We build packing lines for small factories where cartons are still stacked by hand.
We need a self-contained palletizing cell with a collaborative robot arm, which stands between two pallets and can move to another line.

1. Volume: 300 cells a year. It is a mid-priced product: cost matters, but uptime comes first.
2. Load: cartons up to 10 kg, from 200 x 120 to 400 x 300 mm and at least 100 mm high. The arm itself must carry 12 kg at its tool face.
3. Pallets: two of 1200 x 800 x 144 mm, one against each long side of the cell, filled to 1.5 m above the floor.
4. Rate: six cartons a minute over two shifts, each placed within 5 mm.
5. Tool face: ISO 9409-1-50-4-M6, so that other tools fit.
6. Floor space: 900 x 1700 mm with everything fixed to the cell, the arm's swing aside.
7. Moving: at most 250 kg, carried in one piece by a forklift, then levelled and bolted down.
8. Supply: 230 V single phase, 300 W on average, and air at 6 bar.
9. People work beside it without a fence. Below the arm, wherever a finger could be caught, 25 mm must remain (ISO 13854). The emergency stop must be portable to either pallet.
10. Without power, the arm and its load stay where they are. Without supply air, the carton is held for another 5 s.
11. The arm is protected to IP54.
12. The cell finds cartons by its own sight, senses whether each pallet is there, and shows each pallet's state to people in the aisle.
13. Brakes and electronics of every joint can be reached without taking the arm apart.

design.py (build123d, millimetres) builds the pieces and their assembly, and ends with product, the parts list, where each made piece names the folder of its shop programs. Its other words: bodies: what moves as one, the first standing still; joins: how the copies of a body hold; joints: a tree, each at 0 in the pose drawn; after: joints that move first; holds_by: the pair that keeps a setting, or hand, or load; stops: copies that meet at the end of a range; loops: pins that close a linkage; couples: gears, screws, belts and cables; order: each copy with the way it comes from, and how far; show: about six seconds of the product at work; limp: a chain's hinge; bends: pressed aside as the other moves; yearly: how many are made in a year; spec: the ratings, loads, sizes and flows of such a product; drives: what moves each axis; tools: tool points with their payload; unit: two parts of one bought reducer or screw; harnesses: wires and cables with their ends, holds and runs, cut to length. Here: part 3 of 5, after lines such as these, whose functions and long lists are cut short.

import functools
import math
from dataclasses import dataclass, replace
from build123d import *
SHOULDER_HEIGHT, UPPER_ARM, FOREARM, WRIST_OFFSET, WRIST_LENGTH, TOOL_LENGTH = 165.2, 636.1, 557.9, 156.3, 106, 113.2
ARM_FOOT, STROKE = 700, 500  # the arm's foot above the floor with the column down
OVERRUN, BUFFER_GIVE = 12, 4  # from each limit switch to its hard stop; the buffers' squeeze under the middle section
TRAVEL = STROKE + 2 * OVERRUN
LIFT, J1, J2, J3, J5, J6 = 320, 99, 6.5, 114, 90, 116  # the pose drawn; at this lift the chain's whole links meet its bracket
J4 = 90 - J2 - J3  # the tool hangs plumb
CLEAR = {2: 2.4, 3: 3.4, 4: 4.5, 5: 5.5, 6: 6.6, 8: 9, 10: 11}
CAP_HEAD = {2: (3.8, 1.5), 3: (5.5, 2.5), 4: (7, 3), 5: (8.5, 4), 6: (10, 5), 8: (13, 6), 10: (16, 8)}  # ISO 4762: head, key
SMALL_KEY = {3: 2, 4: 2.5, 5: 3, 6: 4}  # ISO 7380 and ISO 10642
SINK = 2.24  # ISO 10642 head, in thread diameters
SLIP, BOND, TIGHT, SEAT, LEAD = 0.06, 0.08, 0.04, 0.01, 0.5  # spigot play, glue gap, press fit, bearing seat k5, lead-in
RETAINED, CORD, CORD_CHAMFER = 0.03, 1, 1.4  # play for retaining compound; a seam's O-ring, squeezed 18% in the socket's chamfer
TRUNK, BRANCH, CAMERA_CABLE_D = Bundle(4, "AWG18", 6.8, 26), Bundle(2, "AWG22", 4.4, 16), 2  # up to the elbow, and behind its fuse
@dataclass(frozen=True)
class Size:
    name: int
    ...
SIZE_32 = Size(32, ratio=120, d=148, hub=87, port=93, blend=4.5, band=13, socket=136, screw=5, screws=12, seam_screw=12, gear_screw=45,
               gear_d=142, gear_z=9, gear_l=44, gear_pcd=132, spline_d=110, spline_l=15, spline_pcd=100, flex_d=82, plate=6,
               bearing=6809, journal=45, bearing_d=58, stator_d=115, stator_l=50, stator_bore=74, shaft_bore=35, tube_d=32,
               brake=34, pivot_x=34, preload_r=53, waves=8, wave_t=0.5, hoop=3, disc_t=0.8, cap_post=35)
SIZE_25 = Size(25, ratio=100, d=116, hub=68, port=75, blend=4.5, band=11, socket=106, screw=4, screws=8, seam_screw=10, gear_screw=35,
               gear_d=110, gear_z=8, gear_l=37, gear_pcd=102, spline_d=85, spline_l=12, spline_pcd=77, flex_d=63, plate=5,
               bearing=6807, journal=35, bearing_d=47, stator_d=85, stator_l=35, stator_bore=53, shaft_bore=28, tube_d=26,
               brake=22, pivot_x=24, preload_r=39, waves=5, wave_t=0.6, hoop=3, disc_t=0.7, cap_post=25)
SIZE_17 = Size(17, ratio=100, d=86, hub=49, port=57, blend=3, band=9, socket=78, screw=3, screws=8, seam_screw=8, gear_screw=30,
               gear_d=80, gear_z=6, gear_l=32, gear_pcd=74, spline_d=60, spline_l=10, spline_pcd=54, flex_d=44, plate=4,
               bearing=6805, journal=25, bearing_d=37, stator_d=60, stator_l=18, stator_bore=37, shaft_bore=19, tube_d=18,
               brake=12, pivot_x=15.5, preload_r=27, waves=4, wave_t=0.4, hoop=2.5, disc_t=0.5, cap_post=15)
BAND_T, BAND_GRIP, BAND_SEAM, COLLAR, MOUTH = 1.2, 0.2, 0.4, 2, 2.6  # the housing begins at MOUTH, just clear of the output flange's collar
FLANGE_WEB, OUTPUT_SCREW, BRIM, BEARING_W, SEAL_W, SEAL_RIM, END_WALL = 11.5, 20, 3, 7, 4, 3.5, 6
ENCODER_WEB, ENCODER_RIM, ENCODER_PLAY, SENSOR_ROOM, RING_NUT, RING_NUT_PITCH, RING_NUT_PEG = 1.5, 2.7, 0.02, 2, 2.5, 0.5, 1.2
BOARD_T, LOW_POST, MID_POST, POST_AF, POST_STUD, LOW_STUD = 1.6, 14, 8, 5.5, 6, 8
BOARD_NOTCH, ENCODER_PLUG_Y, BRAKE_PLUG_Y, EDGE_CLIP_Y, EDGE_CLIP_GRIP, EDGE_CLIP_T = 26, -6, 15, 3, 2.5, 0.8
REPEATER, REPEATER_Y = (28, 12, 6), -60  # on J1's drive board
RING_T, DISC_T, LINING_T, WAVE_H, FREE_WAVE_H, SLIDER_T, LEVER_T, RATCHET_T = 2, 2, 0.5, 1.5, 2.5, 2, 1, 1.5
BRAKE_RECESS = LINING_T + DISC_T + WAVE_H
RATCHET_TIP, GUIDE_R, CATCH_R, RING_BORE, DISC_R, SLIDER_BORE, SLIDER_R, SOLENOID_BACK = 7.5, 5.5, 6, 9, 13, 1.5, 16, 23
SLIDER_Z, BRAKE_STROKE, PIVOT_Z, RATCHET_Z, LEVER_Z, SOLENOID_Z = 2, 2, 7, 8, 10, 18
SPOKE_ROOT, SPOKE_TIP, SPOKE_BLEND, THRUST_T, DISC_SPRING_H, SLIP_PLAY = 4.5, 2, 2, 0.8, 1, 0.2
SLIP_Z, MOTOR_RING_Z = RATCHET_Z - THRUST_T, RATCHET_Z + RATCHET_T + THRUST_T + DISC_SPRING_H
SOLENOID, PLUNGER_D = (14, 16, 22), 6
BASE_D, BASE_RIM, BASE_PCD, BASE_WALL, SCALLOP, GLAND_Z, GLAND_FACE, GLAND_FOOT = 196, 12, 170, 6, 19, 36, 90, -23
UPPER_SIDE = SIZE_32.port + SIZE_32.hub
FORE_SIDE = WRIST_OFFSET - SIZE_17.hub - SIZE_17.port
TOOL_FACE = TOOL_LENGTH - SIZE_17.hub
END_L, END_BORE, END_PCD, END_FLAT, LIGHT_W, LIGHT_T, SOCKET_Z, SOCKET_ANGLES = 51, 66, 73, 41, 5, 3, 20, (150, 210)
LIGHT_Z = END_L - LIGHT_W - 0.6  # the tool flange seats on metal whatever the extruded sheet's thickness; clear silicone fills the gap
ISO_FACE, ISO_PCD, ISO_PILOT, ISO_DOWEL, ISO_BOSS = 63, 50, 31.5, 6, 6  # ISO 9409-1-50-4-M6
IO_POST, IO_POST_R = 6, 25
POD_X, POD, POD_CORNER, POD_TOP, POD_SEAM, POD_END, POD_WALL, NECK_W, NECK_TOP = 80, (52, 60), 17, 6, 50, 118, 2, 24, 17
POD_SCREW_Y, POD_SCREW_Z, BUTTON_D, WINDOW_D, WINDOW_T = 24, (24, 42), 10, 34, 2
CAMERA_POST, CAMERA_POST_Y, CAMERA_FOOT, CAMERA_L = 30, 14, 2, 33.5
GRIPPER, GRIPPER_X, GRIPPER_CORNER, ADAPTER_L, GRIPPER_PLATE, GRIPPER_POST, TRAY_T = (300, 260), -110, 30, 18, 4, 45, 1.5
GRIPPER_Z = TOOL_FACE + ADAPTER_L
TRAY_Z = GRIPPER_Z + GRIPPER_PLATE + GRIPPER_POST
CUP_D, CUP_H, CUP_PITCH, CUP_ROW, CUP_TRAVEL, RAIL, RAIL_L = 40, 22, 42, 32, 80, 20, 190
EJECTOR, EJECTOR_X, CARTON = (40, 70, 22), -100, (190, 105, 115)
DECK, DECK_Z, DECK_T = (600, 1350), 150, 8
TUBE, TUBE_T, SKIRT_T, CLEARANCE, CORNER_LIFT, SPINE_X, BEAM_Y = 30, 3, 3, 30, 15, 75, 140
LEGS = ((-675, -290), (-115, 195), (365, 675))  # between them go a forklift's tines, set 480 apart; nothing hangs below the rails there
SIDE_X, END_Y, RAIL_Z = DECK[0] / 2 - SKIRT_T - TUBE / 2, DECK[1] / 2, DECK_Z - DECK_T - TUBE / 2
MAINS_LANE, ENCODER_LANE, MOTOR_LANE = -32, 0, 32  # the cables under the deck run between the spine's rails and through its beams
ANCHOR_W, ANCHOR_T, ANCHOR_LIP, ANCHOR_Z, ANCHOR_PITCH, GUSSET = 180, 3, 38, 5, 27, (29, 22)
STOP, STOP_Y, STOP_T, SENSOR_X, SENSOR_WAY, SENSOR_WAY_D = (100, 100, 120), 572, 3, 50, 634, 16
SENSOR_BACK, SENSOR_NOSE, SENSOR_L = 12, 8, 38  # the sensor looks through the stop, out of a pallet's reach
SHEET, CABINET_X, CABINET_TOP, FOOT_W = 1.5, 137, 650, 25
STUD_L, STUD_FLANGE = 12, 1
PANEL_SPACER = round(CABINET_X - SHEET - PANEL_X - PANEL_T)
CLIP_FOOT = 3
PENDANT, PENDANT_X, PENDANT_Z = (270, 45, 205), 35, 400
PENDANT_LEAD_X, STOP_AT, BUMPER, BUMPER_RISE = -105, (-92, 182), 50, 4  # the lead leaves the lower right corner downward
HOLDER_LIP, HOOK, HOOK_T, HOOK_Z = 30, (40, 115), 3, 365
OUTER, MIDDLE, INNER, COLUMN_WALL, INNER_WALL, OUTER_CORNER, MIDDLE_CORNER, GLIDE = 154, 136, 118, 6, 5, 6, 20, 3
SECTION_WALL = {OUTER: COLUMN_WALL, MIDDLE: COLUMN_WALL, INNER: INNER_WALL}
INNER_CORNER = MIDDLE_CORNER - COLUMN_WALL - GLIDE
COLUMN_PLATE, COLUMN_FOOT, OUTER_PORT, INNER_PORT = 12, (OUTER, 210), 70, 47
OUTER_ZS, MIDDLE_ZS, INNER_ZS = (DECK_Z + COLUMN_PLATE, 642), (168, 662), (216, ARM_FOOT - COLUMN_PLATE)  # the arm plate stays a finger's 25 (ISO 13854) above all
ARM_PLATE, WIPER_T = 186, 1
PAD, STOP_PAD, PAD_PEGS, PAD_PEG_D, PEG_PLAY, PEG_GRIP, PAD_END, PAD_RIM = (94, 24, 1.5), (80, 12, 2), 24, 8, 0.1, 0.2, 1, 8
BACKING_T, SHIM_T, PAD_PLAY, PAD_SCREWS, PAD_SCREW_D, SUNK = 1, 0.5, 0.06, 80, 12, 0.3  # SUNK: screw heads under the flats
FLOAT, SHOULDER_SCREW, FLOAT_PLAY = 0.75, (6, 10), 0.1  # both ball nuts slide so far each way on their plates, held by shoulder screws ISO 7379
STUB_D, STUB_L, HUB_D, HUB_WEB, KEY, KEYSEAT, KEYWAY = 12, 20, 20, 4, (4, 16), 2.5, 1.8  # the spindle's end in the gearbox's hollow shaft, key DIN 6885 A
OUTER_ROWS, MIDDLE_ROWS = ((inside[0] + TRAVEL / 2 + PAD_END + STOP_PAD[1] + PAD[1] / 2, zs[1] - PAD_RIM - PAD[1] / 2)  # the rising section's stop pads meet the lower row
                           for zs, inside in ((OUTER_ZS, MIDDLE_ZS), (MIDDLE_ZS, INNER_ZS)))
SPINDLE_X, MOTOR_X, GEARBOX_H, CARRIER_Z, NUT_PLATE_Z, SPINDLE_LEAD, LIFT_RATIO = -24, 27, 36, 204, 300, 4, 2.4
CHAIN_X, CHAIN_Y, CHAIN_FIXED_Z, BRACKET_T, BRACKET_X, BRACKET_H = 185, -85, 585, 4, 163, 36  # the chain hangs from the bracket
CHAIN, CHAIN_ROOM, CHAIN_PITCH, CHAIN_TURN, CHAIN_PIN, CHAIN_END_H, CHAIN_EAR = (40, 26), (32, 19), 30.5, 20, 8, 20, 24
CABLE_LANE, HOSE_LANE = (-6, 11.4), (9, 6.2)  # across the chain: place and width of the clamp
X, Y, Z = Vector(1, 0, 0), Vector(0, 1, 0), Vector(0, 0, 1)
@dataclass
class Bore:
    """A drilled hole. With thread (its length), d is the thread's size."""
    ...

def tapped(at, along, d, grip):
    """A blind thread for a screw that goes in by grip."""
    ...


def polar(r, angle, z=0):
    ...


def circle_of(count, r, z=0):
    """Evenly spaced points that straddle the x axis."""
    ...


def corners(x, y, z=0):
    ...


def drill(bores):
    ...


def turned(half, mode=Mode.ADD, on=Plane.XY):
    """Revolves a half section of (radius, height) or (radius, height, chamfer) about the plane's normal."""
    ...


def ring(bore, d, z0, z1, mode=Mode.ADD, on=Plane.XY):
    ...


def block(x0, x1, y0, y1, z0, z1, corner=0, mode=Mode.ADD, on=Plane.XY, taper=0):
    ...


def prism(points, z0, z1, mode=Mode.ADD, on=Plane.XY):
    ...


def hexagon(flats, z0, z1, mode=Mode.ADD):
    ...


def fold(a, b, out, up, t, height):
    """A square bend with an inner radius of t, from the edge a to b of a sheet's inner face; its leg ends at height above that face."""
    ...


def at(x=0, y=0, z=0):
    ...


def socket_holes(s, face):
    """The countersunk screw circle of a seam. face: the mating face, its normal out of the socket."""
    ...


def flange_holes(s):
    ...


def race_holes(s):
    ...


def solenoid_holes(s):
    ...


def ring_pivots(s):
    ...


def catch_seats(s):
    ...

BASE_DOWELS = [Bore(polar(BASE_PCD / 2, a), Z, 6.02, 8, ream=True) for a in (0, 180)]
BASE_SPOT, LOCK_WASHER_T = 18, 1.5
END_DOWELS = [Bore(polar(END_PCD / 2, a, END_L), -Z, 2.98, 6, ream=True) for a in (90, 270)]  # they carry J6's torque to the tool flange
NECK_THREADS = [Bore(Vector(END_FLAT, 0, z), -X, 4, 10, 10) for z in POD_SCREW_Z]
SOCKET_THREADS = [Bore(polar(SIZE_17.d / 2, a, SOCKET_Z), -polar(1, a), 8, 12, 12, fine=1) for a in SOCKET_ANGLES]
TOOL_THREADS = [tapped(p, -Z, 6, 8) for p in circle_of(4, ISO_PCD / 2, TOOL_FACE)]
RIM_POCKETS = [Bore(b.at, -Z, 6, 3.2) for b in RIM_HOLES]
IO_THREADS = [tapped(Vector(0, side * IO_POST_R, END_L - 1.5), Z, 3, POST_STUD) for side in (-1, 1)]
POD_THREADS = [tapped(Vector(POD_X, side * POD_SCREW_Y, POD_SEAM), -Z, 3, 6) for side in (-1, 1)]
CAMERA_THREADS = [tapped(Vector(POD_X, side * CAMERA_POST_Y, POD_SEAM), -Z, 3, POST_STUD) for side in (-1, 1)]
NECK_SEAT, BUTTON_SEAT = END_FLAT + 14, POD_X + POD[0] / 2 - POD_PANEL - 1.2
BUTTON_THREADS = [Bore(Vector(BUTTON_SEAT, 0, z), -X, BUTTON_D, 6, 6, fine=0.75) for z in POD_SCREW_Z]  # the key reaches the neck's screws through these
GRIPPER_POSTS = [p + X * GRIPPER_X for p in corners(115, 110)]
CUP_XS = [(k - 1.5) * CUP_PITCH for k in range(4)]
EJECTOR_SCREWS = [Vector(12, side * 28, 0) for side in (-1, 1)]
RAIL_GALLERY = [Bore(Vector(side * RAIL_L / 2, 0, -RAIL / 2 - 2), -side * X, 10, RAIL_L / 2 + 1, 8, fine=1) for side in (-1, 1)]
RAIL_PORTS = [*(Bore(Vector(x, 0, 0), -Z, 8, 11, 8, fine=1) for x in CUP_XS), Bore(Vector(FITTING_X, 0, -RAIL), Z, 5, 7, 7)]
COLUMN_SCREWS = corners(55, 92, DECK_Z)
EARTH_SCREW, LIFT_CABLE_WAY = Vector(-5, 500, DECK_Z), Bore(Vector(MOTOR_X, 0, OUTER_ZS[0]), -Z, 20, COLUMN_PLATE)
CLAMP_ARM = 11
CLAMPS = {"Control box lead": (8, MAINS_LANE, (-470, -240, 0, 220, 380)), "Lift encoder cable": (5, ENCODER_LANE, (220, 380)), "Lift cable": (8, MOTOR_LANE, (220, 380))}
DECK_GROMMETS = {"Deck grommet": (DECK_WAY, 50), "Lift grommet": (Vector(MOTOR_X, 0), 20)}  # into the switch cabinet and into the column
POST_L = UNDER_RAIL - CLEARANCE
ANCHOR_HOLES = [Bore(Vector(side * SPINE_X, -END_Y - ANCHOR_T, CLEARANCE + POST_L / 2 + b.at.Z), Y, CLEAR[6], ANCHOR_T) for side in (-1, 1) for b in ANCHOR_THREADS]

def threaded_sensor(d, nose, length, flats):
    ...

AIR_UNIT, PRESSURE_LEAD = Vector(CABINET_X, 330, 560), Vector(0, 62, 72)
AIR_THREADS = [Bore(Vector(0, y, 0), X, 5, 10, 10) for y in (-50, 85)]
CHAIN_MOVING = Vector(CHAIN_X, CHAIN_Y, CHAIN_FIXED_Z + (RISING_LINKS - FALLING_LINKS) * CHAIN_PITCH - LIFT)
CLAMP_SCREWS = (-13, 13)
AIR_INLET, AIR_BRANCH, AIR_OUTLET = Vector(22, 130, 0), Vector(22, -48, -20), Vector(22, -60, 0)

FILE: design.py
def make_air_unit():
    """Its modules in the order of the flow, from the inlet toward -y."""
    with BuildPart() as unit:
        block(0, 44, AIR_OUTLET.Y, AIR_INLET.Y, -20, 20, corner=3)
        turned([(0, -85), (16, -85, 6), (18, -20), (14, 20), (14, 55, 2), (0, 55)], on=at(22, 105))  # filter bowl and regulator knob
        ring(0, 36, 44, 58, on=Plane((0, 105, 0), Y, X))  # gauge
        block(0, 30, PRESSURE_LEAD.Y - 14, PRESSURE_LEAD.Y + 14, 20, 82, corner=2)  # pressure switch
        ring(0, 24, 20, 28, on=at(22, 26))  # non-return valve
        ring(0, 32, 20, 34, on=at(22, -12))  # lock-out valve, with its grip and the silencer of its exhaust
        block(18, 26, -30, 6, 34, 50, corner=2)
        ring(0, 18, -55, -20, on=at(22, -12))
        drill(AIR_THREADS)
    return unit.part


def make_pendant_holder():
    x, back, front = PENDANT[0] / 2 + 1, 2 * SHEET, PENDANT[1] + 4
    with BuildPart() as holder:
        block(-x, x, back, front, -SHEET, 0)
        block(PENDANT_LEAD_X - 7, PENDANT_LEAD_X + 7, PENDANT[1] / 2 - 3, front + 10, -SHEET, 0, 6, Mode.SUBTRACT)  # the cable lifts out with the pendant
        fold((0.5 - x, back, 0), (x - 0.5, back, 0), -Y, Z, SHEET, 120)
        fold((PENDANT_LEAD_X + 9, front, 0), (x - 0.5, front, 0), Y, Z, SHEET, HOLDER_LIP)
        for side in (-1, 1):
            fold((side * x, back + 0.5, 0), (side * x, front - 0.5, 0), side * X, Z, SHEET, HOLDER_LIP)
    return holder.part


def make_cable_hook():
    x, back = HOOK[0] / 2, 2 * HOOK_T
    with BuildPart() as hook:
        block(-x, x, back, HOOK[1], -HOOK_T, 0)
        fold((-x, back, -HOOK_T), (x, back, -HOOK_T), -Y, -Z, HOOK_T, HOOK[0])
        fold((-x, HOOK[1], 0), (x, HOOK[1], 0), Y, Z, HOOK_T, HOLDER_LIP)
        fillet(hook.edges().filter_by(Axis.Y).group_by(Axis.Z)[-1], 10)
    return hook.part


def make_pendant():
    (wide, thick, high), rise = PENDANT, BUMPER_RISE
    x, face = wide / 2, Plane((0, thick - 2, 0), -X, Y)
    with BuildPart() as pendant:
        block(-x, x, 0, high, 2 - thick, 2, corner=18, on=face)
        fillet(pendant.edges().group_by(Axis.Y)[-1], 4)
        block(BUMPER - x, x - BUMPER, 0, high, -thick, 2, mode=Mode.SUBTRACT, on=face)  # four bumpers are left
        block(-x, x, BUMPER, high - BUMPER, -thick, 2, mode=Mode.SUBTRACT, on=face)
        block(rise - x, x - rise, rise, high - rise, 2 - thick, 0, corner=14, on=face)
        block(2 * rise - x, x - 2 * rise, 2 * rise, high - 2 * rise, 0, 2, 10, Mode.SUBTRACT, face)
        block(-123, 123, 26, 163, -0.5, 0, 2, Mode.SUBTRACT, face)  # glass
        block(-110, 110, 33, 157, -1, 0, mode=Mode.SUBTRACT, on=face)  # 10.1 inch screen
        for key in range(10, 83, 12):
            block(key - 5, key + 5, 12, 21, 0, 1, 2, on=face)
        for port in (-48, -14):  # covers
            block(port - 14, port + 14, 0.5, rise, -30, -8, 1, on=face)
        guard = Plane((STOP_AT[0], face.origin.Y, STOP_AT[1]), -X, Y)
        ring(32, 36, 0, 14, on=guard)
        block(-8, 8, -18, 18, 3, 14, mode=Mode.SUBTRACT, on=guard)
        ring(0, 24, 0, 2, on=guard)
    return pendant.part


def make_stop_button():
    with BuildPart() as button:
        turned([(0, 0), (9, 0), (9, 8), (15, 8), (15, 18, 3), (0, 18)])
    return button.part


# ---- Column
FACES = [polar(1, a) for a in range(0, 360, 90)]
OUTER_SET, MIDDLE_SET = FACES[2:], FACES[:2]  # the pad screws' sides: behind the left cover and the front panel, and in the open with the column up


def peg_holes(across, z):
    return [Bore(w * (across / 2) + w.cross(Z) * (side * PAD_PEGS / 2) + Z * z, -w, PAD_PEG_D, SECTION_WALL[across]) for w in FACES for side in (-1, 1)]


def pad_threads(across, z, faces):
    return [Bore(w * (across / 2) + w.cross(Z) * (side * PAD_SCREWS / 2) + Z * z, -w, PAD_SCREW_D, COLUMN_WALL, COLUMN_WALL, fine=1) for w in faces for side in (-1, 1)]


def pad_rows(across, rows, faces):
    return [b for z in rows for b in peg_holes(across, z) + pad_threads(across, z, faces)]


def stop_row(zs):
    return zs[0] + PAD_END + STOP_PAD[1] / 2


def wall_holes(across, z):
    """Four countersunk screws hold a plate inside a section."""
    return [Bore(Vector(x, side * across / 2, z + COLUMN_PLATE / 2), -side * Y, CLEAR[5], SECTION_WALL[across], sink=SINK * 5 + 2 * SUNK) for x in (-25, 25) for side in (-1, 1)]


def edge_threads(across, z):
    return [tapped(b.at + b.along * (b.depth + 0.1), b.along, 5, 11 + SUNK) for b in wall_holes(across, z)]


LIMIT_NOSE, LIMIT_L = COLUMN_WALL + GLIDE - 1, 22
LIMIT_THREADS = [Bore(Vector(-OUTER / 2, 47, MIDDLE_ZS[0] + lift / 2), X, 8, COLUMN_WALL + 1, COLUMN_WALL + 1, fine=1) for lift in (OVERRUN, OVERRUN + STROKE)]
OUTER_BORES = [*(tapped(p, Z, 6, 18) for p in corners(OUTER_PORT, OUTER_PORT, OUTER_ZS[0])), *pad_rows(OUTER, OUTER_ROWS, OUTER_SET), *LIMIT_THREADS]
MIDDLE_BORES = [*pad_rows(MIDDLE, MIDDLE_ROWS, MIDDLE_SET), *peg_holes(MIDDLE, stop_row(MIDDLE_ZS)), *wall_holes(MIDDLE, CARRIER_Z)]
INNER_BORES = [*(tapped(p, -Z, 8, 22) for p in corners(INNER_PORT, INNER_PORT, INNER_ZS[1])), *peg_holes(INNER, stop_row(INNER_ZS)), *wall_holes(INNER, NUT_PLATE_Z)]


def column_section(across, corner, inner_corner, zs, bores, ports=(), relief_d=0):
    room = across - 2 * SECTION_WALL[across]
    with BuildPart() as section:
        with BuildSketch(Plane.XY.offset(zs[0])):
            RectangleRounded(across, across, corner)
            with BuildSketch(mode=Mode.SUBTRACT) as hollow:
                RectangleRounded(room, room, inner_corner)
                if relief_d:  # a shallow flute passes the gearbox's wheel case
                    with Locations((SPINDLE_X, 0)):
                        Circle(relief_d / 2)
                if ports:  # solid corners take the end screws
                    with Locations(*ports):
                        RectangleRounded(40, 40, 7, mode=Mode.SUBTRACT)
                    fillet([v for v in hollow.vertices() if max(abs(v.X), abs(v.Y)) > room / 2 - 0.1], 1)
        extrude(amount=zs[1] - zs[0])
        drill(bores)
    return section.part


def make_outer_section():
    return column_section(OUTER, OUTER_CORNER, MIDDLE_CORNER + GLIDE, OUTER_ZS, OUTER_BORES)


def make_middle_section():
    return column_section(MIDDLE, MIDDLE_CORNER, MIDDLE_CORNER - COLUMN_WALL, MIDDLE_ZS, MIDDLE_BORES, relief_d=WHEEL_CASE_D + 2)


def make_inner_section():
    return column_section(INNER, INNER_CORNER, INNER_CORNER - INNER_WALL, INNER_ZS, INNER_BORES, corners(INNER_PORT + 12.5, INNER_PORT + 12.5))


def pegged_pad(size, reach, peg_d):
    """reach: from the pad's back to the far face of the wall that its hollow pegs go through."""
    with BuildPart() as pad:
        block(-size[0] / 2, size[0] / 2, -size[1] / 2, size[1] / 2, 0, size[2], corner=4, taper=1)
        for side in (-1, 1):
            tip = LEAD - reach
            turned([(2.1, 0), (peg_d / 2, 0), (peg_d / 2 + tip / 100, tip, 0.4), (2.2, tip)], on=at(side * PAD_PEGS / 2))
    return pad.part


def make_glide_pad():
    return pegged_pad(PAD, BACKING_T + SHIM_T + COLUMN_WALL, PAD_PEG_D - PEG_PLAY)


def make_stop_pad():
    return pegged_pad(STOP_PAD, INNER_WALL, PAD_PEG_D + PEG_GRIP)


def pad_plate(t):
    with BuildPart() as plate:
        block(-PAD[0] / 2, PAD[0] / 2, -PAD[1] / 2, PAD[1] / 2, 0, t, corner=4)
        drill([Bore(X * (side * PAD_PEGS / 2), Z, PAD_PEG_D + 0.2, t) for side in (-1, 1)])
    return plate.part


def make_pad_backing():
    return pad_plate(BACKING_T)


def make_pad_shim():
    return pad_plate(SHIM_T)


def make_pad_screw():
    with BuildPart() as screw:
        turned([(0, 0), (PAD_SCREW_D / 2, 0, LEAD), (PAD_SCREW_D / 2, COLUMN_WALL, LEAD), (0, COLUMN_WALL)])
        hexagon(6, 2, COLUMN_WALL, Mode.SUBTRACT)
    return screw.part


def make_column_wiper():
    """The rim on the middle section, which shuts the gap round the inner one."""
    with BuildPart() as wiper:
        with BuildSketch():
            RectangleRounded(MIDDLE + 3, MIDDLE + 3, MIDDLE_CORNER + 1.5)
            RectangleRounded(INNER + 1, INNER + 1, INNER_CORNER + 0.5, mode=Mode.SUBTRACT)
        extrude(amount=WIPER_T)
    return wiper.part


GEARBOX_SCREWS = corners(40, 44, OUTER_ZS[0])
COLUMN_FOOT_BORES = [*(Bore(p, Z, CLEAR[6], COLUMN_PLATE, sink=SINK * 6) for p in corners(OUTER_PORT, OUTER_PORT, DECK_Z)),
                     *(Bore(p, Z, CLEAR[8], COLUMN_PLATE) for p in COLUMN_SCREWS), *(Bore(p, -Z, 5, COLUMN_PLATE, COLUMN_PLATE) for p in GEARBOX_SCREWS)]
STUB_SCREW_WAY = Bore(Vector(SPINDLE_X, 0, DECK_Z), Z, 14, COLUMN_PLATE + 5)


def make_column_foot():
    with BuildPart() as foot:
        block(-COLUMN_FOOT[0] / 2 - 4, COLUMN_FOOT[0] / 2 + 4, -COLUMN_FOOT[1] / 2, COLUMN_FOOT[1] / 2, DECK_Z, OUTER_ZS[0], corner=8)
        drill([*COLUMN_FOOT_BORES, LIFT_CABLE_WAY, STUB_SCREW_WAY])
    return foot.part


def column_plate(across, corner, z, nut_d, bores, seats, ports=()):
    """Its outline is cut to the measured hollow of each lot of sections."""
    half = across / 2 - SECTION_WALL[across] - 0.1
    with BuildPart() as plate:
        with BuildSketch(Plane.XY.offset(z)):
            RectangleRounded(2 * half, 2 * half, corner)
            with Locations((SPINDLE_X, 0)):
                Circle(nut_d / 2 + FLOAT + 0.25, mode=Mode.SUBTRACT)
            with Locations((MOTOR_X + 25, 0)):  # the motor stands in this bay
                SlotCenterToCenter(50, 53, mode=Mode.SUBTRACT)
            if ports:
                with Locations(*ports):
                    Rectangle(20, 20, mode=Mode.SUBTRACT)
        extrude(amount=COLUMN_PLATE)
        drill(bores)
        drill(seats)
    return plate.part


def nut_seats(y, z, along):
    """Spot faces that leave the shoulder screws' heads just clear."""
    return [Bore(p + X * SPINDLE_X, along, 12, COLUMN_PLATE - SHOULDER_SCREW[1] + FLOAT_PLAY) for p in corners(10, y, z)]


def float_holes(seats):
    return [Bore(b.at, b.along, SHOULDER_SCREW[0] + 2 * FLOAT, COLUMN_PLATE) for b in seats]


LOWER_NUT_Y, UPPER_NUT_Y = 31, 24
CARRIER_SEATS, NUT_PLATE_SEATS = nut_seats(LOWER_NUT_Y, CARRIER_Z, Z), nut_seats(UPPER_NUT_Y, NUT_PLATE_Z + COLUMN_PLATE, -Z)
CARRIER_BORES = edge_threads(MIDDLE, CARRIER_Z) + float_holes(CARRIER_SEATS)
NUT_PLATE_BORES = edge_threads(INNER, NUT_PLATE_Z) + float_holes(NUT_PLATE_SEATS)


def make_carrier_plate():
    return column_plate(MIDDLE, MIDDLE_CORNER - 4, CARRIER_Z, 28, CARRIER_BORES, CARRIER_SEATS)


def make_nut_plate():
    return column_plate(INNER, 2, NUT_PLATE_Z, 34, NUT_PLATE_BORES, NUT_PLATE_SEATS, corners(INNER_PORT + 1.5, INNER_PORT + 1.5))


LUG_SCREWS = [Vector(BASE_D / 2 + 8, y, INNER_ZS[1]) for y in (-14, 14)]

TOP_POCKETS = [Bore(p, -Z, 14, 8.5) for p in corners(INNER_PORT, INNER_PORT, ARM_FOOT)]
ARM_PLATE_BORES = [*(Bore(b.at, -Z, CLEAR[8], COLUMN_PLATE) for b in TOP_POCKETS),
                   *(Bore(p, -Z, 10, COLUMN_PLATE, COLUMN_PLATE) for p in circle_of(4, BASE_PCD / 2, ARM_FOOT)),
                   *(Bore(b.at + Z * ARM_FOOT, -Z, 5.98, COLUMN_PLATE, ream=True) for b in BASE_DOWELS),
                   *(Bore(p + Z * COLUMN_PLATE, -Z, 6, COLUMN_PLATE, COLUMN_PLATE) for p in LUG_SCREWS)]


def make_arm_plate():
    with BuildPart() as plate:
        with BuildSketch(Plane.XY.offset(INNER_ZS[1])):
            RectangleRounded(ARM_PLATE, ARM_PLATE, 6)
            RectangleRounded(BASE_D / 2 + 18, 50, 6, align=(Align.MIN, Align.CENTER))  # lug for the chain bracket
        extrude(amount=COLUMN_PLATE)
        drill(ARM_PLATE_BORES)
        drill(TOP_POCKETS)
    return plate.part


def make_chain_bracket():
    t, top, root, knee, front, back = BRACKET_T, INNER_ZS[1], OUTER / 2 + 8, BRACKET_X - 2 * BRACKET_T, CHAIN_Y - 22, CHAIN_Y + 45
    a, b = Vector(root, -30, top - t), Vector(knee - 8, CHAIN_Y, top - t)
    slant = (b - a).normalized()
    with BuildPart() as bracket:
        prism([(root, 28), (a.X, a.Y), (b.X, b.Y), (b.X, front), (knee, front), (knee, back), (b.X, back), (root + 36, 28)], top - t, top)
        fold(a + slant * 32, b - slant * 24, slant.cross(Z), -Z, t, 20)  # the stiffener passes the column with room for a finger
        fold((knee, front, top - t), (knee, back, top - t), X, -Z, t, BRACKET_H)
        drill([*(Bore(p, -Z, CLEAR[6], t) for p in LUG_SCREWS), *(Bore(Vector(BRACKET_X, CHAIN_Y + y, CHAIN_MOVING.Z), -X, CLEAR[5], t) for y in CLAMP_SCREWS)])
    return bracket.part


def clamp_threads(stand):
    return [Bore(Vector(-stand, y, 0), X, 5, 12, 12) for y in CLAMP_SCREWS]


def chain_ears(z0, z1, pins):
    """Side plates from z0 to a pivot at z1: inner ones with pins, or outer ones with eyes."""
    parting = (CHAIN[0] + CHAIN_ROOM[0]) / 4
    near, far = (CHAIN_ROOM[0] / 2, parting - 0.1) if pins else (parting + 0.1, CHAIN[0] / 2)
    for side in (-1, 1):
        pivot = Plane((0, 0, z1), Y, side * X)
        block(side * near, side * far, -CHAIN[1] / 2 + 4, CHAIN[1] / 2 - 4, min(z0, z1), max(z0, z1))
        ring(0, CHAIN[1], near, far, on=pivot)
        ring(0, CHAIN_PIN + 0.2 * (not pins), near, CHAIN[0] / 2, Mode.ADD if pins else Mode.SUBTRACT, pivot)


def make_chain_link():
    with BuildPart() as link:
        block(-CHAIN[0] / 2, CHAIN[0] / 2, -CHAIN[1] / 2, CHAIN[1] / 2, CHAIN_PITCH / 2 - 2, CHAIN_PITCH / 2 + 2)
        block(0.2 - CHAIN_ROOM[0] / 2, CHAIN_ROOM[0] / 2 - 0.2, -CHAIN[1] / 2, CHAIN[1] / 2, CHAIN_PITCH / 2 - 8, CHAIN_PITCH / 2 + 8)  # crossbars
        block(-CHAIN_ROOM[0] / 2, CHAIN_ROOM[0] / 2, -CHAIN_ROOM[1] / 2, CHAIN_ROOM[1] / 2, 0, CHAIN_PITCH, mode=Mode.SUBTRACT)
        chain_ears(CHAIN_PITCH / 2, 0, False)
        chain_ears(CHAIN_PITCH / 2, CHAIN_PITCH, True)
    return link.part


def chain_end(stand, pins):
    with BuildPart() as end:
        block(-stand, CHAIN[0] / 2, -20, 20, -CHAIN_END_H / 2, CHAIN_END_H / 2, corner=3)
        chain_ears(0, CHAIN_EAR, pins)
        drill([*(Bore(Vector(x, 0, -CHAIN_END_H / 2), Z, d, CHAIN_END_H) for x, d in (CABLE_LANE, HOSE_LANE)), *clamp_threads(stand)])
    return end.part


def make_fixed_chain_end():
    return chain_end(CHAIN_X - CABINET_X, True)


def make_moving_chain_end():
    return chain_end(CHAIN_X - BRACKET_X, False)


GEARBOX_TOP = OUTER_ZS[0] + GEARBOX_H
LOWER_NUT_Z = CARRIER_Z + COLUMN_PLATE


PINION_D = 2 * (MOTOR_X - SPINDLE_X) / (1 + LIFT_RATIO)
WHEEL_D = PINION_D * LIFT_RATIO
WHEEL_CASE_D = WHEEL_D + 4


def make_lift_gearbox():
    with BuildPart() as gearbox:
        block(SPINDLE_X, 54, -28, 28, OUTER_ZS[0], GEARBOX_TOP, corner=14)
        ring(0, WHEEL_CASE_D, OUTER_ZS[0], GEARBOX_TOP, on=at(SPINDLE_X))
        for x in (-40, 40):
            block(x - 8, x + 8, -52, 52, OUTER_ZS[0], OUTER_ZS[0] + 6, corner=6)
        drill([*(Bore(p, Z, CLEAR[5], 6) for p in GEARBOX_SCREWS), STUB_SCREW_WAY])
        drill([Bore(Vector(x, 0, GEARBOX_TOP), -Z, d + SLIP, GEARBOX_H - 4) for x, d in ((SPINDLE_X, HUB_D), (MOTOR_X, 12))])
        for x, d in ((SPINDLE_X, WHEEL_D), (MOTOR_X, PINION_D)):
            ring(0, d + 1, GEARBOX_TOP - 24.05, GEARBOX_TOP - 11.95, Mode.SUBTRACT, at(x))
    return gearbox.part


def make_lift_input_gear():
    r = (PINION_D - 0.3) / 2
    with BuildPart() as gear:
        turned([(0, -30), (6, -30), (6, -24), (r, -24), (r, -12), (6, -12), (6, 0), (4, 0), (4, -12), (0, -12)])
    return gear.part


HUB_TOP = 0.5  # the spindle's shoulder stands on the hollow shaft, and a screw from below draws it down
STUB_THREAD = tapped(Z * (HUB_TOP - STUB_L), Z, 4, 12)


def make_lift_output_gear():
    r, hub = (WHEEL_D - 0.3) / 2, HUB_D / 2
    with BuildPart() as gear:
        turned([(4, -30), (hub, -30), (hub, -24), (r, -24), (r, -12), (hub, -12), (hub, HUB_TOP), (STUB_D / 2, HUB_TOP, LEAD), (STUB_D / 2, -STUB_L),
                (CLEAR[4] / 2, -STUB_L), (CLEAR[4] / 2, -STUB_L - HUB_WEB), (4, -STUB_L - HUB_WEB)])
        block(0, STUB_D / 2 + KEYWAY, -KEY[0] / 2, KEY[0] / 2, -STUB_L, HUB_TOP, mode=Mode.SUBTRACT)
    return gear.part


def make_spindle_key():
    with BuildPart() as key:
        with BuildSketch(Plane((STUB_D / 2 - KEYSEAT, 0, HUB_TOP - STUB_L / 2), Z, X)):
            SlotOverall(KEY[1], KEY[0])
        extrude(amount=KEY[0])
    return key.part


def make_lift_motor():
    with BuildPart() as motor:  # brake and encoder lie in its rear end
        turned([(4.03, 0), (25, 0), (25, 150, 3), (0, 150), (0, 110), (4.03, 110), (4.03, 90.05), (13, 90.05), (13, 14.95), (4.03, 14.95)])
    return motor.part


def make_lift_rotor():
    with BuildPart() as rotor:
        turned([(0, -11), (4, -11, LEAD), (4, 15), (12.5, 15), (12.5, 90), (4, 90), (4, 108), (0, 108)])
    return rotor.part


def make_lift_spindle():
    stub, key = (STUB_D - SEAT) / 2, make_spindle_key()
    with BuildPart() as spindle:
        turned([(0, HUB_TOP - STUB_L), (stub, HUB_TOP - STUB_L, LEAD), (stub, HUB_TOP), (8, HUB_TOP), (8, STROKE / 2 + 95, 1), (0, STROKE / 2 + 95)])
        add(key, mode=Mode.SUBTRACT)
        drill([STUB_THREAD])
        block(5.5, 8, -2.05, 2.05, 30, STROKE / 2 + 95, mode=Mode.SUBTRACT)  # the sleeve's key slides here
    return spindle.part


LOWER_NUT_THREADS = [Bore(p, Z, 5, 8, 8) for p in corners(10, LOWER_NUT_Y)]


def make_lower_nut():
    """Runs on the spindle, and carries the sleeve in a thrust bearing."""
    with BuildPart() as nut:
        block(-18, 18, -38, 38, 0, 8, corner=6)
        ring(0, 28, -COLUMN_PLATE, 0)
        ring(0, 36, 8, 36)
        turned([(0, -COLUMN_PLATE), (8.03, -COLUMN_PLATE), (8.03, 23.95), (15.03, 23.95), (15.03, 30.05), (12.03, 30.05), (12.03, 36), (0, 36)], Mode.SUBTRACT)
        drill(LOWER_NUT_THREADS)
    return nut.part


def make_lift_sleeve():
    top = NUT_PLATE_Z - LOWER_NUT_Z + TRAVEL / 2 + 15
    with BuildPart() as sleeve:
        turned([(8.05, 24), (15, 24), (15, 30), (12, 30), (12, 37), (12.5, 37), (12.5, top, 1), (8.05, top)])
        block(5.7, 9, -2, 2, 24, 60)  # key
    return sleeve.part


UPPER_NUT_THREADS = [Bore(p, -Z, 5, 10, 10) for p in corners(10, UPPER_NUT_Y)]


def make_upper_nut():
    with BuildPart() as nut:
        block(-19, 19, -30, 30, -10, 0, corner=6)
        ring(0, 34, -35, COLUMN_PLATE)
        drill([Bore(Z * -35, Z, 25.06, 50), *UPPER_NUT_THREADS])
    return nut.part


def make_limit_switch():
    return threaded_sensor(8, LIMIT_NOSE, LIMIT_L, 0)


def make_buffer():
    high = CARRIER_Z - OUTER_ZS[0] + BUFFER_GIVE
    with BuildPart() as buffer:
        turned([(0, 0), (8, 0), (7, high, 2), (0, high)])
    return buffer.part


# ---- Standard parts
def make_cap_screw(d, length):
    head, key = CAP_HEAD[d]
    with BuildPart() as screw:
        turned([(0, -length), (d / 2, -length, 0.1 * d), (d / 2, 0), (head / 2, 0), (head / 2, d, 0.08 * d), (0, d)])
        hexagon(key, 0.45 * d, d, Mode.SUBTRACT)
    return screw.part


def make_countersunk_screw(d, length):
    with BuildPart() as screw:
        turned([(0, -length), (d / 2, -length, 0.1 * d), (d / 2, (1 - SINK) * d / 2), (SINK * d / 2, 0), (0, 0)])
        hexagon(SMALL_KEY[d], -0.44 * d, 0, Mode.SUBTRACT)
    return screw.part


def make_button_screw(d, length):
    with BuildPart() as screw:
        turned([(0, -length), (d / 2, -length, 0.1 * d), (d / 2, 0), (0.95 * d, 0), (0.95 * d, 0.55 * d), (0, 0.55 * d)])
        fillet(screw.edges().sort_by(Axis.Z)[-1], 0.47 * d)
        hexagon(SMALL_KEY[d], 0.22 * d, d, Mode.SUBTRACT)
    return screw.part


def make_shoulder_screw():
    r, length = SHOULDER_SCREW[0] / 2, SHOULDER_SCREW[1]
    with BuildPart() as screw:
        turned([(0, -length - 9.5), (2.5, -length - 9.5, LEAD), (2.5, -length), (r, -length), (r, 0), (5, 0), (5, 4.5, 0.4), (0, 4.5)])
        hexagon(3, 2, 4.5, Mode.SUBTRACT)
    return screw.part


def make_lock_washer():
    with BuildPart() as washer:
        ring(10.5, 16, 0, LOCK_WASHER_T)
    return washer.part


def hexagon_nut(d, flats, high):
    with BuildPart() as nut:
        hexagon(flats, 0, high)
        ring(0, d, 0, high, Mode.SUBTRACT)
    return nut.part


def make_earth_nut():
    return hexagon_nut(5, 8, 5)


def make_switch_nut():
    return hexagon_nut(8, 13, 4)


def make_plate_spacer():
    return hexagon_nut(5, 8, PANEL_SPACER)


def make_weld_pin():
    with BuildPart() as pin:
        turned([(0, 0), (3.25, 0), (3.25, STUD_FLANGE), (2.5, STUD_FLANGE), (2.5, STUD_L, 1), (0, STUD_L)])
    return pin.part


def make_earth_stud():
    with BuildPart() as stud:
        turned([(0, 0), (6.5, 0), (6.5, STUD_FLANGE), (2.5, STUD_FLANGE), (2.5, STUD_L, LEAD), (0, STUD_L)])
    return stud.part


def make_standoff(length, stud=POST_STUD):
    with BuildPart() as standoff:
        hexagon(POST_AF, 0, length)
        ring(0, 3, -stud, 0)
        ring(0, 3, length - min(7, length - 0.8), length, Mode.SUBTRACT)
    return standoff.part


def make_gripper_post():
    return hexagon_nut(5, 10, GRIPPER_POST)


def make_cable_clip(d):
    with BuildPart() as clip:
        block(-9, 9, -9, 9, 0, CLIP_FOOT - 1, corner=2)
        ring(d, d + 3, -4, 4, on=Plane((0, 0, CLIP_FOOT + d / 2), Y, X))
    return clip.part


def make_cable_clamp(d):
    with BuildPart() as clamp:
        block(-6, 6, -3, CLAMP_ARM + 6, 0, CLIP_FOOT - 1, corner=2)
        ring(d, d + 4, -6, 6, on=Plane((0, 0, CLIP_FOOT + d / 2), Y, X))
        drill([Bore(Y * CLAMP_ARM, Z, CLEAR[5], CLIP_FOOT)])
    return clamp.part


def make_dowel(d, length):
    with BuildPart() as dowel:
        turned([(0, 0), (d / 2, 0, 0.1 * d), (d / 2, length, 0.1 * d), (0, length)])
    return dowel.part


# ---- Where each copy stands, on which body, and in which order it goes in
# Screws and standoffs in arm, gripper and column go in with medium threadlocker, which has no join of its own here
PLACES, BODIES, JOINS = {}, {"frame": []}, []
RAISED, HALF_RAISED = Pos(0, 0, LIFT), Pos(0, 0, LIFT / 2)
SHOULDER = RAISED * Pos(0, 0, ARM_FOOT + SHOULDER_HEIGHT) * Rot(0, 0, 90 + J1)
UPPER = SHOULDER * Rot(0, J2, 0)
FORE = UPPER * Pos(0, 0, UPPER_ARM) * Rot(0, J3, 0)
WRIST = FORE * Pos(0, -WRIST_OFFSET, FOREARM) * Rot(0, J4, 0)
HAND = WRIST * Pos(0, 0, WRIST_LENGTH) * Rot(0, 0, J5 - 90)


def frame(origin, z, x=None):
    return Plane(origin, x_dir=x, z_dir=z).location


def point(place, *p):
    return (place * Pos(*p)).position


def way(place, v):
    return point(place, v) - place.position


@dataclass
class Joint:
    name: str
    size: Size
    place: Location
    housing: str  # the body that carries the housing, and the one that carries the output
    output: str
    sense: int  # -1 where the housing is the side that moves
    angle: float
    limit: float
    speed: float
    tie_post: str = ""
    grommet: str = ""
    edge_clip: str = ""
    camera_clip: str = ""

    turn = property(lambda j: Rot(0, 0, j.sense * j.angle))  # of the output side in the housing


JOINTS = [Joint("J1", SIZE_32, SHOULDER * frame((0, 0, -SIZE_32.hub), Z, -Y), "shoulder", "column top", -1, J1, 270, 120),
          Joint("J2", SIZE_32, UPPER * frame((0, -SIZE_32.port, 0), -Y, Z), "upper arm", "shoulder", -1, -J2, 180, 120),
          Joint("J3", SIZE_25, UPPER * frame((0, SIZE_25.hub - UPPER_SIDE, UPPER_ARM), -Y, -Z), "upper arm", "forearm", 1, -J3, 166, 180),
          Joint("J4", SIZE_17, FORE * frame((0, -FORE_SIDE - SIZE_17.hub, FOREARM), Y, -Z), "forearm", "wrist 1", 1, J4, 180, 180),
          Joint("J5", SIZE_17, WRIST * frame((0, 0, SIZE_17.hub), -Z, Y), "wrist 1", "wrist 2", 1, -J5, 180, 180),
          Joint("J6", SIZE_17, HAND * frame((SIZE_17.hub, 0, 0), -X, -Z), "wrist 2", "tool", 1, J6, 270, 180)]
TOOL = JOINTS[5].place * Rot(0, 0, J6) * frame((0, 0, 0), -Z, -X)
BASE = RAISED * Pos(0, 0, ARM_FOOT)
HERE = Location()


def copy_of(piece, body, place):
    PLACES.setdefault(piece, []).append(place)
    BODIES.setdefault(body, []).append(name := f"{piece}-{len(PLACES[piece])}")
    return name


def copies(piece, shape):
    return [place * shape for place in PLACES[piece]]


def join(kind, one, *others):
    JOINS.extend([other, one, kind] for other in others)


class Bench:
    """A list of assembly steps, whose places and ways are given in one frame."""

    def __init__(self, place=HERE, body="frame", steps=None):
        self.place, self.body, self.steps = place, body, [] if steps is None else steps

    def on(self, place, body):
        return Bench(place, body, self.steps)

    def step(self, names, come=None, travel=40, **more):
        self.steps.append({"put": list(names), **({"from": way(self.place, come), "travel": travel} if come else {}), **more})
        return names

    def several(self, piece, places, come=None, travel=40, body=None, **more):
        return self.step([copy_of(piece, body or self.body, self.place * p) for p in places], come, travel, **more)

    def put(self, piece, place=HERE, come=None, travel=40, body=None, **more):
        return self.several(piece, [place], come, travel, body, **more)[0]

    def unit(self, parts, come=None, travel=40):
        return self.step([copy_of(piece, body or self.body, self.place * place) for piece, place, body in parts], come, travel)

    def group(self, name, bench, come=None, travel=40, **more):
        self.steps.append({"group": name, "steps": bench.steps})
        self.step(["@" + name], come, travel, **more)

    def screws(self, kind, d, length, bores, back=0, spare=2, aside=None):
        """A screw along each hole, its head back from the hole's mouth. aside: the way on into the open, where the hole's axis is blocked."""
        for along in dict.fromkeys(tuple(b.along) for b in bores):
            out, travel = -Vector(along), length + spare
            moves = {"path": [way(self.place, out) * travel, way(self.place, aside)]} if aside else {"come": out, "travel": travel}
            self.several(f"{kind} screw M{d}x{length}", [frame(b.at - b.along * back, -b.along) for b in bores if tuple(b.along) == along], **moves)


def build_cartridge(j):
    s, n, rotor = j.size, j.size.name, f"{j.name} rotor"
    bench = Bench(j.place, j.housing)
    shaft = bench.put(f"Rotor shaft {n}", body=rotor)
    cam = bench.unit([(f"Wave generator {n}", HERE, rotor), (f"Flexspline {n}", HERE, None), (f"Roller outer ring {n}", HERE, None),
                      (f"Roller inner ring {n}", HERE, j.output), (f"Circular spline {n}", j.turn, j.output)], -Z, 60)[0]
    seat = Pos(0, 0, s.brim_z - LEAD - BEARING_W)
    inner, outer = bench.unit([(f"Bearing inner ring {n}", seat, rotor), (f"Bearing outer ring {n}", seat, None)], Z, 100)
    plate = bench.put(f"Bearing plate {n}", HERE, Z, 100)
    join("glue", plate, outer)
    join("press", plate, bench.put(f"Shaft seal {n}", frame((0, 0, s.brim_z + SEAL_W), -Z), Z, 100))
    join("glue", shaft, bench.put(f"Rotor {n}", Pos(0, 0, s.stator_z), Z, 100, rotor))
    seat = Pos(0, 0, s.gear_z - BEARING_W)
    front = bench.unit([(f"Bearing inner ring {n}", seat, rotor), (f"Bearing outer ring {n}", seat, j.output)], -Z, 20)
    join("press", shaft, cam, inner, front[0])
    return bench


def build_brake(j):
    s, n = j.size, j.size.name
    bench = Bench(j.place * Pos(0, 0, s.deck), j.housing)
    disc = bench.put(f"Friction disc {n}", Pos(0, 0, -DISC_T - WAVE_H))
    bench.put(f"Resilient plate {n}", Pos(0, 0, -WAVE_H), Z)
    plate = bench.put(f"Preload ring {n}", HERE, Z)
    guides = [Pos(p) for p in circle_of(4, s.brake + GUIDE_R, -WAVE_H)]
    bench.several("Brake spring", guides, Z)
    slider = Bench(bench.place, j.housing)
    join("press", slider.put(f"Sliding plate {n}", Pos(0, 0, SLIDER_Z)), *slider.several("Catch pin", [Pos(b.at.X, b.at.Y, SLIDER_Z) for b in catch_seats(s)], -Z, 10))
    bench.group(f"{j.name} sliding plate", slider, Z, 40)
    join("press", disc, *bench.several("Guide pin", guides, Z))
    bench.put(f"Brake lever {n}", HERE, Z)
    join("press", plate, *(bench.put("Dowel 2x4", frame(b.at, b.along), -b.along, 8) for b in ring_pivots(s)))
    place = Pos(SOLENOID[0] / 2 - s.brake - SOLENOID_BACK, 0, SOLENOID_Z)
    bench.unit([("Solenoid", place, None), ("Solenoid rod", place, None)], Z)
    bench.screws("Cap", 2, 5, solenoid_holes(s))
    return bench


def build_joint(j):
    s, n = j.size, j.size.name
    bench = Bench(j.place, j.housing)

    def clamp_ring(which, seat, z, body):
        bench.put(f"{which} encoder ring {n}", Pos(0, 0, z), Z, 70, body)
        bench.put(f"Ring nut M{seat}", Pos(0, 0, z + ENCODER_WEB), Z, 70, body)

    housing = bench.put(f"Housing {n}")
    join("glue", housing, bench.put(f"Stator {n}", Pos(0, 0, s.stator_z), -Z, 110))
    join("glue", housing, bench.put(f"Brake lining {n}", Pos(0, 0, s.deck - BRAKE_RECESS), Z, 80))
    bench.group(f"{j.name} cartridge", build_cartridge(j), -Z, 130)
    bench.screws("Cap", s.screw, s.gear_screw, race_holes(s))
    join("press", housing, bench.put(f"Output seal {n}", Pos(0, 0, MOUTH + LEAD), -Z))
    output = Bench(j.place * j.turn, j.output)
    join("press", output.put(f"Output flange {n}"), output.put(f"Centre tube {n}", HERE, Z))
    bench.group(f"{j.name} output", output, -Z, 160)
    bench.on(output.place, j.output).screws("Cap", s.screw, OUTPUT_SCREW, flange_holes(s))
    bench.group(f"{j.name} brake", build_brake(j), Z, 80)
    posts = lambda length, z: bench.several(f"Standoff M3x{length}", [Pos(p) for p in circle_of(4, s.post_r, z)], Z, 70)
    posts(LOW_POST, s.deck + RING_T)
    shaft = bench.on(j.place, f"{j.name} rotor")
    shaft.put(f"Retaining ring {n}", in_place="wound")
    for piece, z in (("Thrust washer", SLIP_Z), ("Ratchet", RATCHET_Z), ("Thrust washer", RATCHET_Z + RATCHET_T), ("Disc spring", MOTOR_RING_Z - DISC_SPRING_H)):
        shaft.put(f"{piece} {n}", Pos(0, 0, s.deck + z), Z, 70)
    clamp_ring("Motor", s.tip_d, s.deck + MOTOR_RING_Z, shaft.body)
    join("press", bench.put(f"Encoder board {n}", Pos(0, 0, s.encoder_z), Z, 70), bench.put(f"Tube bush {n}", Pos(0, 0, s.encoder_z), Z, 70))
    posts(MID_POST, s.encoder_z + BOARD_T)
    clamp_ring("Output", s.neck_d, s.neck_z, j.output)
    board = bench.put(f"Drive board {n}", Pos(0, 0, s.drive_z), Z, 70)
    j.grommet = bench.put(f"Line grommet {s.line.grommet}", Pos(0, 0, s.drive_z), Z, 70)
    join("snap", board, j.grommet)
    j.edge_clip = bench.put(f"Edge clip {s.port_line.d:.0f}", Pos(s.notch_x, EDGE_CLIP_Y, s.drive_z), path=[way(j.place, X) * (EDGE_CLIP_GRIP + 0.5), way(j.place, Z) * 70])
    j.camera_clip = bench.put(f"Edge clip {CAMERA_CABLE_D}", frame((s.clip_x, -BOARD_NOTCH / 2, s.drive_z), Z, Y), path=[way(j.place, Y) * (EDGE_CLIP_GRIP + 0.5), way(j.place, Z) * 70])
    join("clamp", board, j.edge_clip, j.camera_clip)
    if j is JOINTS[0]:
        join("glue", board, bench.put("USB repeater", Pos(0, REPEATER_Y, s.drive_z + BOARD_T), Z, 70))
    j.tie_post = posts(s.cap_post, s.drive_z + BOARD_T)[0]
    return bench


def own(j, piece):
    """The name of this joint's copy of a piece that it has once."""
    return f"{piece} {j.size.name}-{[k.name for k in JOINTS if k.size == j.size].index(j.name) + 1}"


def seal_seam(bench, s, face, on_spigot=False):
    """Lays the O-ring into the socket's chamfer, or pushes it onto the spigot where that is there first."""
    bench.put(f"Seam ring {s.name}", face.offset(-0.4 * CORD).location, -face.z_dir if on_spigot else face.z_dir, 20)


def close_seam(bench, s, face, band, spare=2, aside=None):
    bench.screws("Countersunk", s.screw, s.seam_screw, socket_holes(s, face), spare=spare, aside=aside)
    bench.put(f"{band} {s.name}", face.location, in_place="opened")  # an endless band, stretched over the link and let into its groove


def build_chassis(bench):
    deck = bench.put("Deck")
    earth_stud(bench, "Deck")
    ends = (TUBE / 2 - END_Y, END_Y - TUBE / 2)
    for x in (-SPINE_X, SPINE_X, -SIDE_X, SIDE_X):  # MIG welds
        rail = bench.put("Long rail", frame((x, 0, RAIL_Z), Y, X), -Z)
        join("weld", deck, rail)
        for (a, b), sill in zip(LEGS, ("Front sill", "Sill", "Sill")):
            posts = []
            for y in (a + TUBE / 2, b - TUBE / 2):
                if y in ends and abs(x) == SIDE_X:
                    posts.append(bench.put("Corner post", Pos(x, y, CLEARANCE + CORNER_LIFT), -Z, 20))
                else:
                    posts.append(bench.put("Spine post" if y in ends else "Leg post", Pos(x, y, CLEARANCE + POST_L / 2) * Rot(0, 0, 180 * (y > 0)), -Z, 20))
            join("weld", rail, *posts)
            join("weld", bench.put(sill, frame((x, (a + b) / 2, CLEARANCE + TUBE / 2), Y, X), -Z, 30), *posts)
    for y in (*ends, -BEAM_Y, BEAM_Y):
        join("weld", deck, bench.put("Spine beam", frame((0, y, RAIL_Z), X, Y), -Z, 120))
        join("weld", deck, *bench.several("Outrigger beam", [frame((side * (SIDE_X + SPINE_X) / 2, y, RAIL_Z), X, Y) for side in (-1, 1)], -Z, 120))
    stops = [Pos(side * DECK[0] / 2, STOP_Y, DECK_Z - STOP[2] / 2) * Rot(0, 90 - 90 * side, 0) for side in (-1, 1)]
    for side, rail, stop in zip((-1, 1), ("Long rail-3", "Long rail-4"), stops):
        skirt = bench.put("Skirt", Pos(side * (DECK[0] - SKIRT_T) / 2, 0, 0), side * X)
        join("weld", skirt, rail, channel := bench.put("Pallet stop", stop, side * X))
        join("weld", channel, bench.put("Sensor plate", stop, Y, 100))
    feet = corners(SIDE_X, ends[1])
    bench.several("Lock nut", [Pos(p + Z * (CLEARANCE + CORNER_LIFT - 6)) for p in feet], -Z, 20)
    bench.several("Levelling foot", [Pos(p) for p in feet], -Z)
    for turn, stop in zip((0, 180), stops):
        end = bench.on(Rot(0, 0, turn), "frame")
        anchor = Bench(end.place)
        join("weld", anchor.put("Anchor plate"),
             *anchor.several("Anchor gusset", [Pos(side * (ANCHOR_W - ANCHOR_T) / 2, -END_Y - ANCHOR_T, ANCHOR_Z + ANCHOR_T) for side in (-1, 1)], Z))
        end.group("rear anchor" if turn else "front anchor", anchor, -Y)
        end.screws("Button", 5, 10, ANCHOR_HOLES)
        bench.on(stop, "frame").put("Pallet sensor", frame((SENSOR_X, SENSOR_BACK, 0), -Y), -Y, 60)
        bench.on(stop, "frame").put("Sensor nut", frame((SENSOR_X, SENSOR_BACK + STOP_T, 0), Y), Y, 60)
    for n, side in enumerate((-1, 1), 1):
        join("snap", f"Skirt-{n}", bench.put("Skirt grommet", frame((side * DECK[0] / 2, SENSOR_WAY, DECK_Z - STOP[2] / 2), side * X), side * X, 12))
    for beam, y, lanes in (("Spine beam-3", -BEAM_Y, [MAINS_LANE]), ("Spine beam-4", BEAM_Y, [MAINS_LANE, ENCODER_LANE, MOTOR_LANE])):
        for side in (-1, 1):
            join("snap", beam, *bench.several("Skirt grommet", [frame((x, y + side * TUBE / 2, RAIL_Z), side * Y) for x in lanes], side * Y, 12))
    for name, (p, _) in DECK_GROMMETS.items():
        join("snap", deck, bench.put(name, frame(p + Z * UNDER_DECK, -Z), -Z, 15))
    for name, (d, x, ys) in CLAMPS.items():
        CLIPS[name][:0] = [Clip(deck, d, (x, y, UNDER_DECK), -Z, Y, bench.put(f"Cable clamp {d}", frame((x, y, UNDER_DECK), -Z, Y), -Z, 20)) for y in ys]
        bench.screws("Button", 5, 8, [Bore(Vector(x + CLAMP_ARM, y, UNDER_DECK), Z, 5, 0) for y in ys], CLIP_FOOT - 1)


def glide_pads(bench, across, rows, adjusted):
    """Each pad hangs by its pegs, and the next section shuts it in."""
    for z, w in ((z, w) for z in rows for w in FACES):
        wall = bench.on(bench.place * frame(w * (across / 2 - COLUMN_WALL) + Z * z, -w, w.cross(Z)), bench.body)
        if w in adjusted:
            stand = GLIDE - PAD[2] - BACKING_T - PAD_PLAY
            wall.several("Pad screw", [frame((side * PAD_SCREWS / 2, 0, stand), -Z) for side in (-1, 1)], -Z, 8)
        else:
            stand = SHIM_T
            wall.put("Pad shim", HERE, Z, 8)
        wall.put("Pad backing", Pos(0, 0, stand), Z, 8)
        wall.put("Glide pad", Pos(0, 0, stand + BACKING_T), Z, 10)


def stop_pads(bench, section, across, zs):
    for w in FACES:
        join("press", section, bench.put("Stop pad", frame(w * (across / 2) + Z * stop_row(zs), w, w.cross(Z)), w, 8))


def float_nut(bench, seats):
    bench.several("Shoulder screw", [frame(b.at + b.along * (b.depth - FLOAT_PLAY), -b.along) for b in seats], -seats[0].along, 24)


def build_column():
    inner = Bench(RAISED, "column top")
    stop_pads(inner, inner.put("Inner section"), INNER, INNER_ZS)
    inner.put("Nut plate", HERE, -Z, 100)
    inner.screws("Countersunk", 5, 16, wall_holes(INNER, NUT_PLATE_Z), -SUNK)
    lower = HALF_RAISED * Pos(SPINDLE_X, 0, LOWER_NUT_Z)
    inner.on(HERE, "column middle").unit([("Lift spindle", Pos(SPINDLE_X, 0, GEARBOX_TOP), "lift spindle"), ("Lower nut", lower, None), ("Lift sleeve", lower, "lift sleeve"),
                                          ("Upper nut", RAISED * Pos(SPINDLE_X, 0, NUT_PLATE_Z), "column top")], -Z, 250)
    float_nut(inner, NUT_PLATE_SEATS)
    middle = Bench(HALF_RAISED, "column middle")
    section = middle.put("Middle section")
    glide_pads(middle, MIDDLE, MIDDLE_ROWS, MIDDLE_SET)
    stop_pads(middle, section, MIDDLE, MIDDLE_ZS)
    middle.group("inner section", inner, -Z, 700)
    middle.put("Carrier plate", HERE, -Z, 220)
    middle.screws("Countersunk", 5, 16, wall_holes(MIDDLE, CARRIER_Z), -SUNK)
    float_nut(middle, CARRIER_SEATS)
    column = Bench()
    column.put("Outer section")
    glide_pads(column, OUTER, OUTER_ROWS, OUTER_SET)
    column.group("middle section", middle, -Z, 850)
    join("glue", "Middle section-1", column.on(HALF_RAISED, "column middle").put("Column wiper", Pos(0, 0, MIDDLE_ZS[1]), Z, 200))
    spindle = column.on(Pos(SPINDLE_X, 0, GEARBOX_TOP), "lift spindle")
    spindle.put("Spindle key", path=[X * 8, -Z * 60])
    drive = Bench()
    foot, motor = drive.put("Column foot"), Pos(MOTOR_X, 0, GEARBOX_TOP)
    drive.unit([("Lift gearbox", HERE, None), ("Lift motor", motor, None), ("Lift rotor", motor, "lift rotor"), ("Lift input gear", motor, "lift rotor"),
                ("Lift output gear", Pos(SPINDLE_X, 0, GEARBOX_TOP), "lift spindle")], Z)
    drive.screws("Cap", 5, 16, COLUMN_FOOT_BORES[8:], 6)
    join("glue", foot, *drive.several("Buffer", [Pos(0, side * 53, OUTER_ZS[0]) for side in (-1, 1)], Z))
    column.group("lift drive", drive, -Z, 220)
    column.screws("Countersunk", 6, 30, COLUMN_FOOT_BORES[:4])
    spindle.screws("Cap", 4, 16, [STUB_THREAD], HUB_TOP + HUB_WEB, 26)
    column.several("Limit switch", [frame(b.at, b.along) for b in LIMIT_THREADS], -X)
    column.several("Switch nut", [frame(b.at, -b.along) for b in LIMIT_THREADS], -X)
    top = column.on(RAISED, "column top")
    join("press", top.put("Arm plate", HERE, Z), *top.several("Dowel 6x16", [Pos(b.at + Z * (ARM_FOOT - 10)) for b in BASE_DOWELS], Z))
    top.screws("Cap", 8, 25, TOP_POCKETS, -TOP_POCKETS[0].depth)
    return column

def build_end_module():
    bench = Bench(TOOL, "tool")
    module = bench.put("End module")
    for b in SOCKET_THREADS:
        bench.put("Tool socket", frame(b.at, -b.along), -b.along)
    join("press", "Tool socket-2", bench.put("Socket cap", frame(b.at, -b.along), -b.along))
    join("glue", module, bench.put("Light ring", Pos(0, 0, LIGHT_Z), Z))
    bench.put("Camera housing", HERE, X)
    bench.screws("Cap", 4, 20, NECK_THREADS, NECK_SEAT - END_FLAT)
    bench.several("Teach button", [frame(b.at, X) for b in BUTTON_THREADS], X)
    flange = Bench(TOOL, "tool")
    flange.put("Tool flange")
    flange.several(f"Standoff M3x{IO_POST}", [frame(b.at, -Z) for b in IO_THREADS], -Z)
    flange.put("IO board", IO_BOARD, -Z)
    flange.screws("Button", 3, 6, IO_THREADS, IO_POST + BOARD_T)
    join("press", module, *bench.several("Dowel 3x8", [Pos(b.at - Z * 4.8) for b in END_DOWELS], Z, 10))
    bench.group("tool flange", flange, Z, 30)
    bench.screws("Cap", 3, 10, RIM_POCKETS, -RIM_POCKETS[0].depth)
    bench.several(f"Standoff M3x{CAMERA_POST}", [Pos(b.at) for b in CAMERA_THREADS], Z)
    bench.put("Camera", Pos(POD_X, 0, POD_SEAM + CAMERA_POST), Z)
    bench.screws("Cap", 3, 8, CAMERA_THREADS, CAMERA_POST + CAMERA_FOOT)
    front = Bench(TOOL, "tool")
    join("glue", front.put("Camera cover"), front.put("Camera window", Pos(POD_X, 0, POD_END - POD_WALL - WINDOW_T), -Z, 80), front.put("Camera face", HERE, Z))
    bench.group("camera cover", front, Z, 70)
    bench.screws("Cap", 3, 8, POD_THREADS, POD_WALL)
    return bench


IO_BOARD = frame((0, 0, IO_THREADS[0].at.Z - IO_POST), -Z, X)


def build_gripper(bench):
    top = Bench(TOOL * Pos(0, 0, TOOL_FACE), "tool")
    join("press", top.put("Gripper adapter"), top.put("Dowel 6x12", Pos(ISO_PCD / 2, 0, -5), -Z))
    bench.group("adapter", top, Z, 20)
    plate = Bench(TOOL * Pos(0, 0, GRIPPER_Z), "tool")
    plate.put("Gripper plate")
    plate.put("Ejector", Pos(EJECTOR_X, 0, 0), -Z)
    plate.screws("Button", 4, 12, [Bore(p + X * EJECTOR_X, -Z, 4, 0) for p in EJECTOR_SCREWS], GRIPPER_PLATE)
    plate.several("Gripper post", [Pos(p + Z * GRIPPER_PLATE) for p in GRIPPER_POSTS], Z)
    plate.screws("Button", 5, 12, [Bore(p, Z, 5, 0) for p in GRIPPER_POSTS])
    bench.group("gripper plate", plate, Z, 40)
    bench.screws("Cap", 6, 30, TOOL_THREADS, ADAPTER_L + GRIPPER_PLATE)
    tray = Bench(TOOL * Pos(0, 0, TRAY_Z), "tool")
    tray.put("Gripper tray")
    for side in (-1, 1):
        row = tray.on(tray.place * Pos(GRIPPER_X, side * CUP_ROW, 0), "tool")
        row.put("Vacuum rail", HERE, -Z, 50)
        for b in RAIL_GALLERY:
            row.put("Rail plug", frame(b.at, -b.along), -b.along, 10)
        row.put("Hose fitting", frame(RAIL_PORTS[-1].at, -Z), -Z)
        for x in CUP_XS:
            row.unit([(piece, Pos(x, 0, TRAY_T), None) for piece in ("Cup stem", "Suction cup")], Z)
    bench.group("gripper tray", tray, Z, 60)
    bench.screws("Button", 5, 12, [Bore(p + Z * TRAY_Z, -Z, 5, 0) for p in GRIPPER_POSTS], TRAY_T)
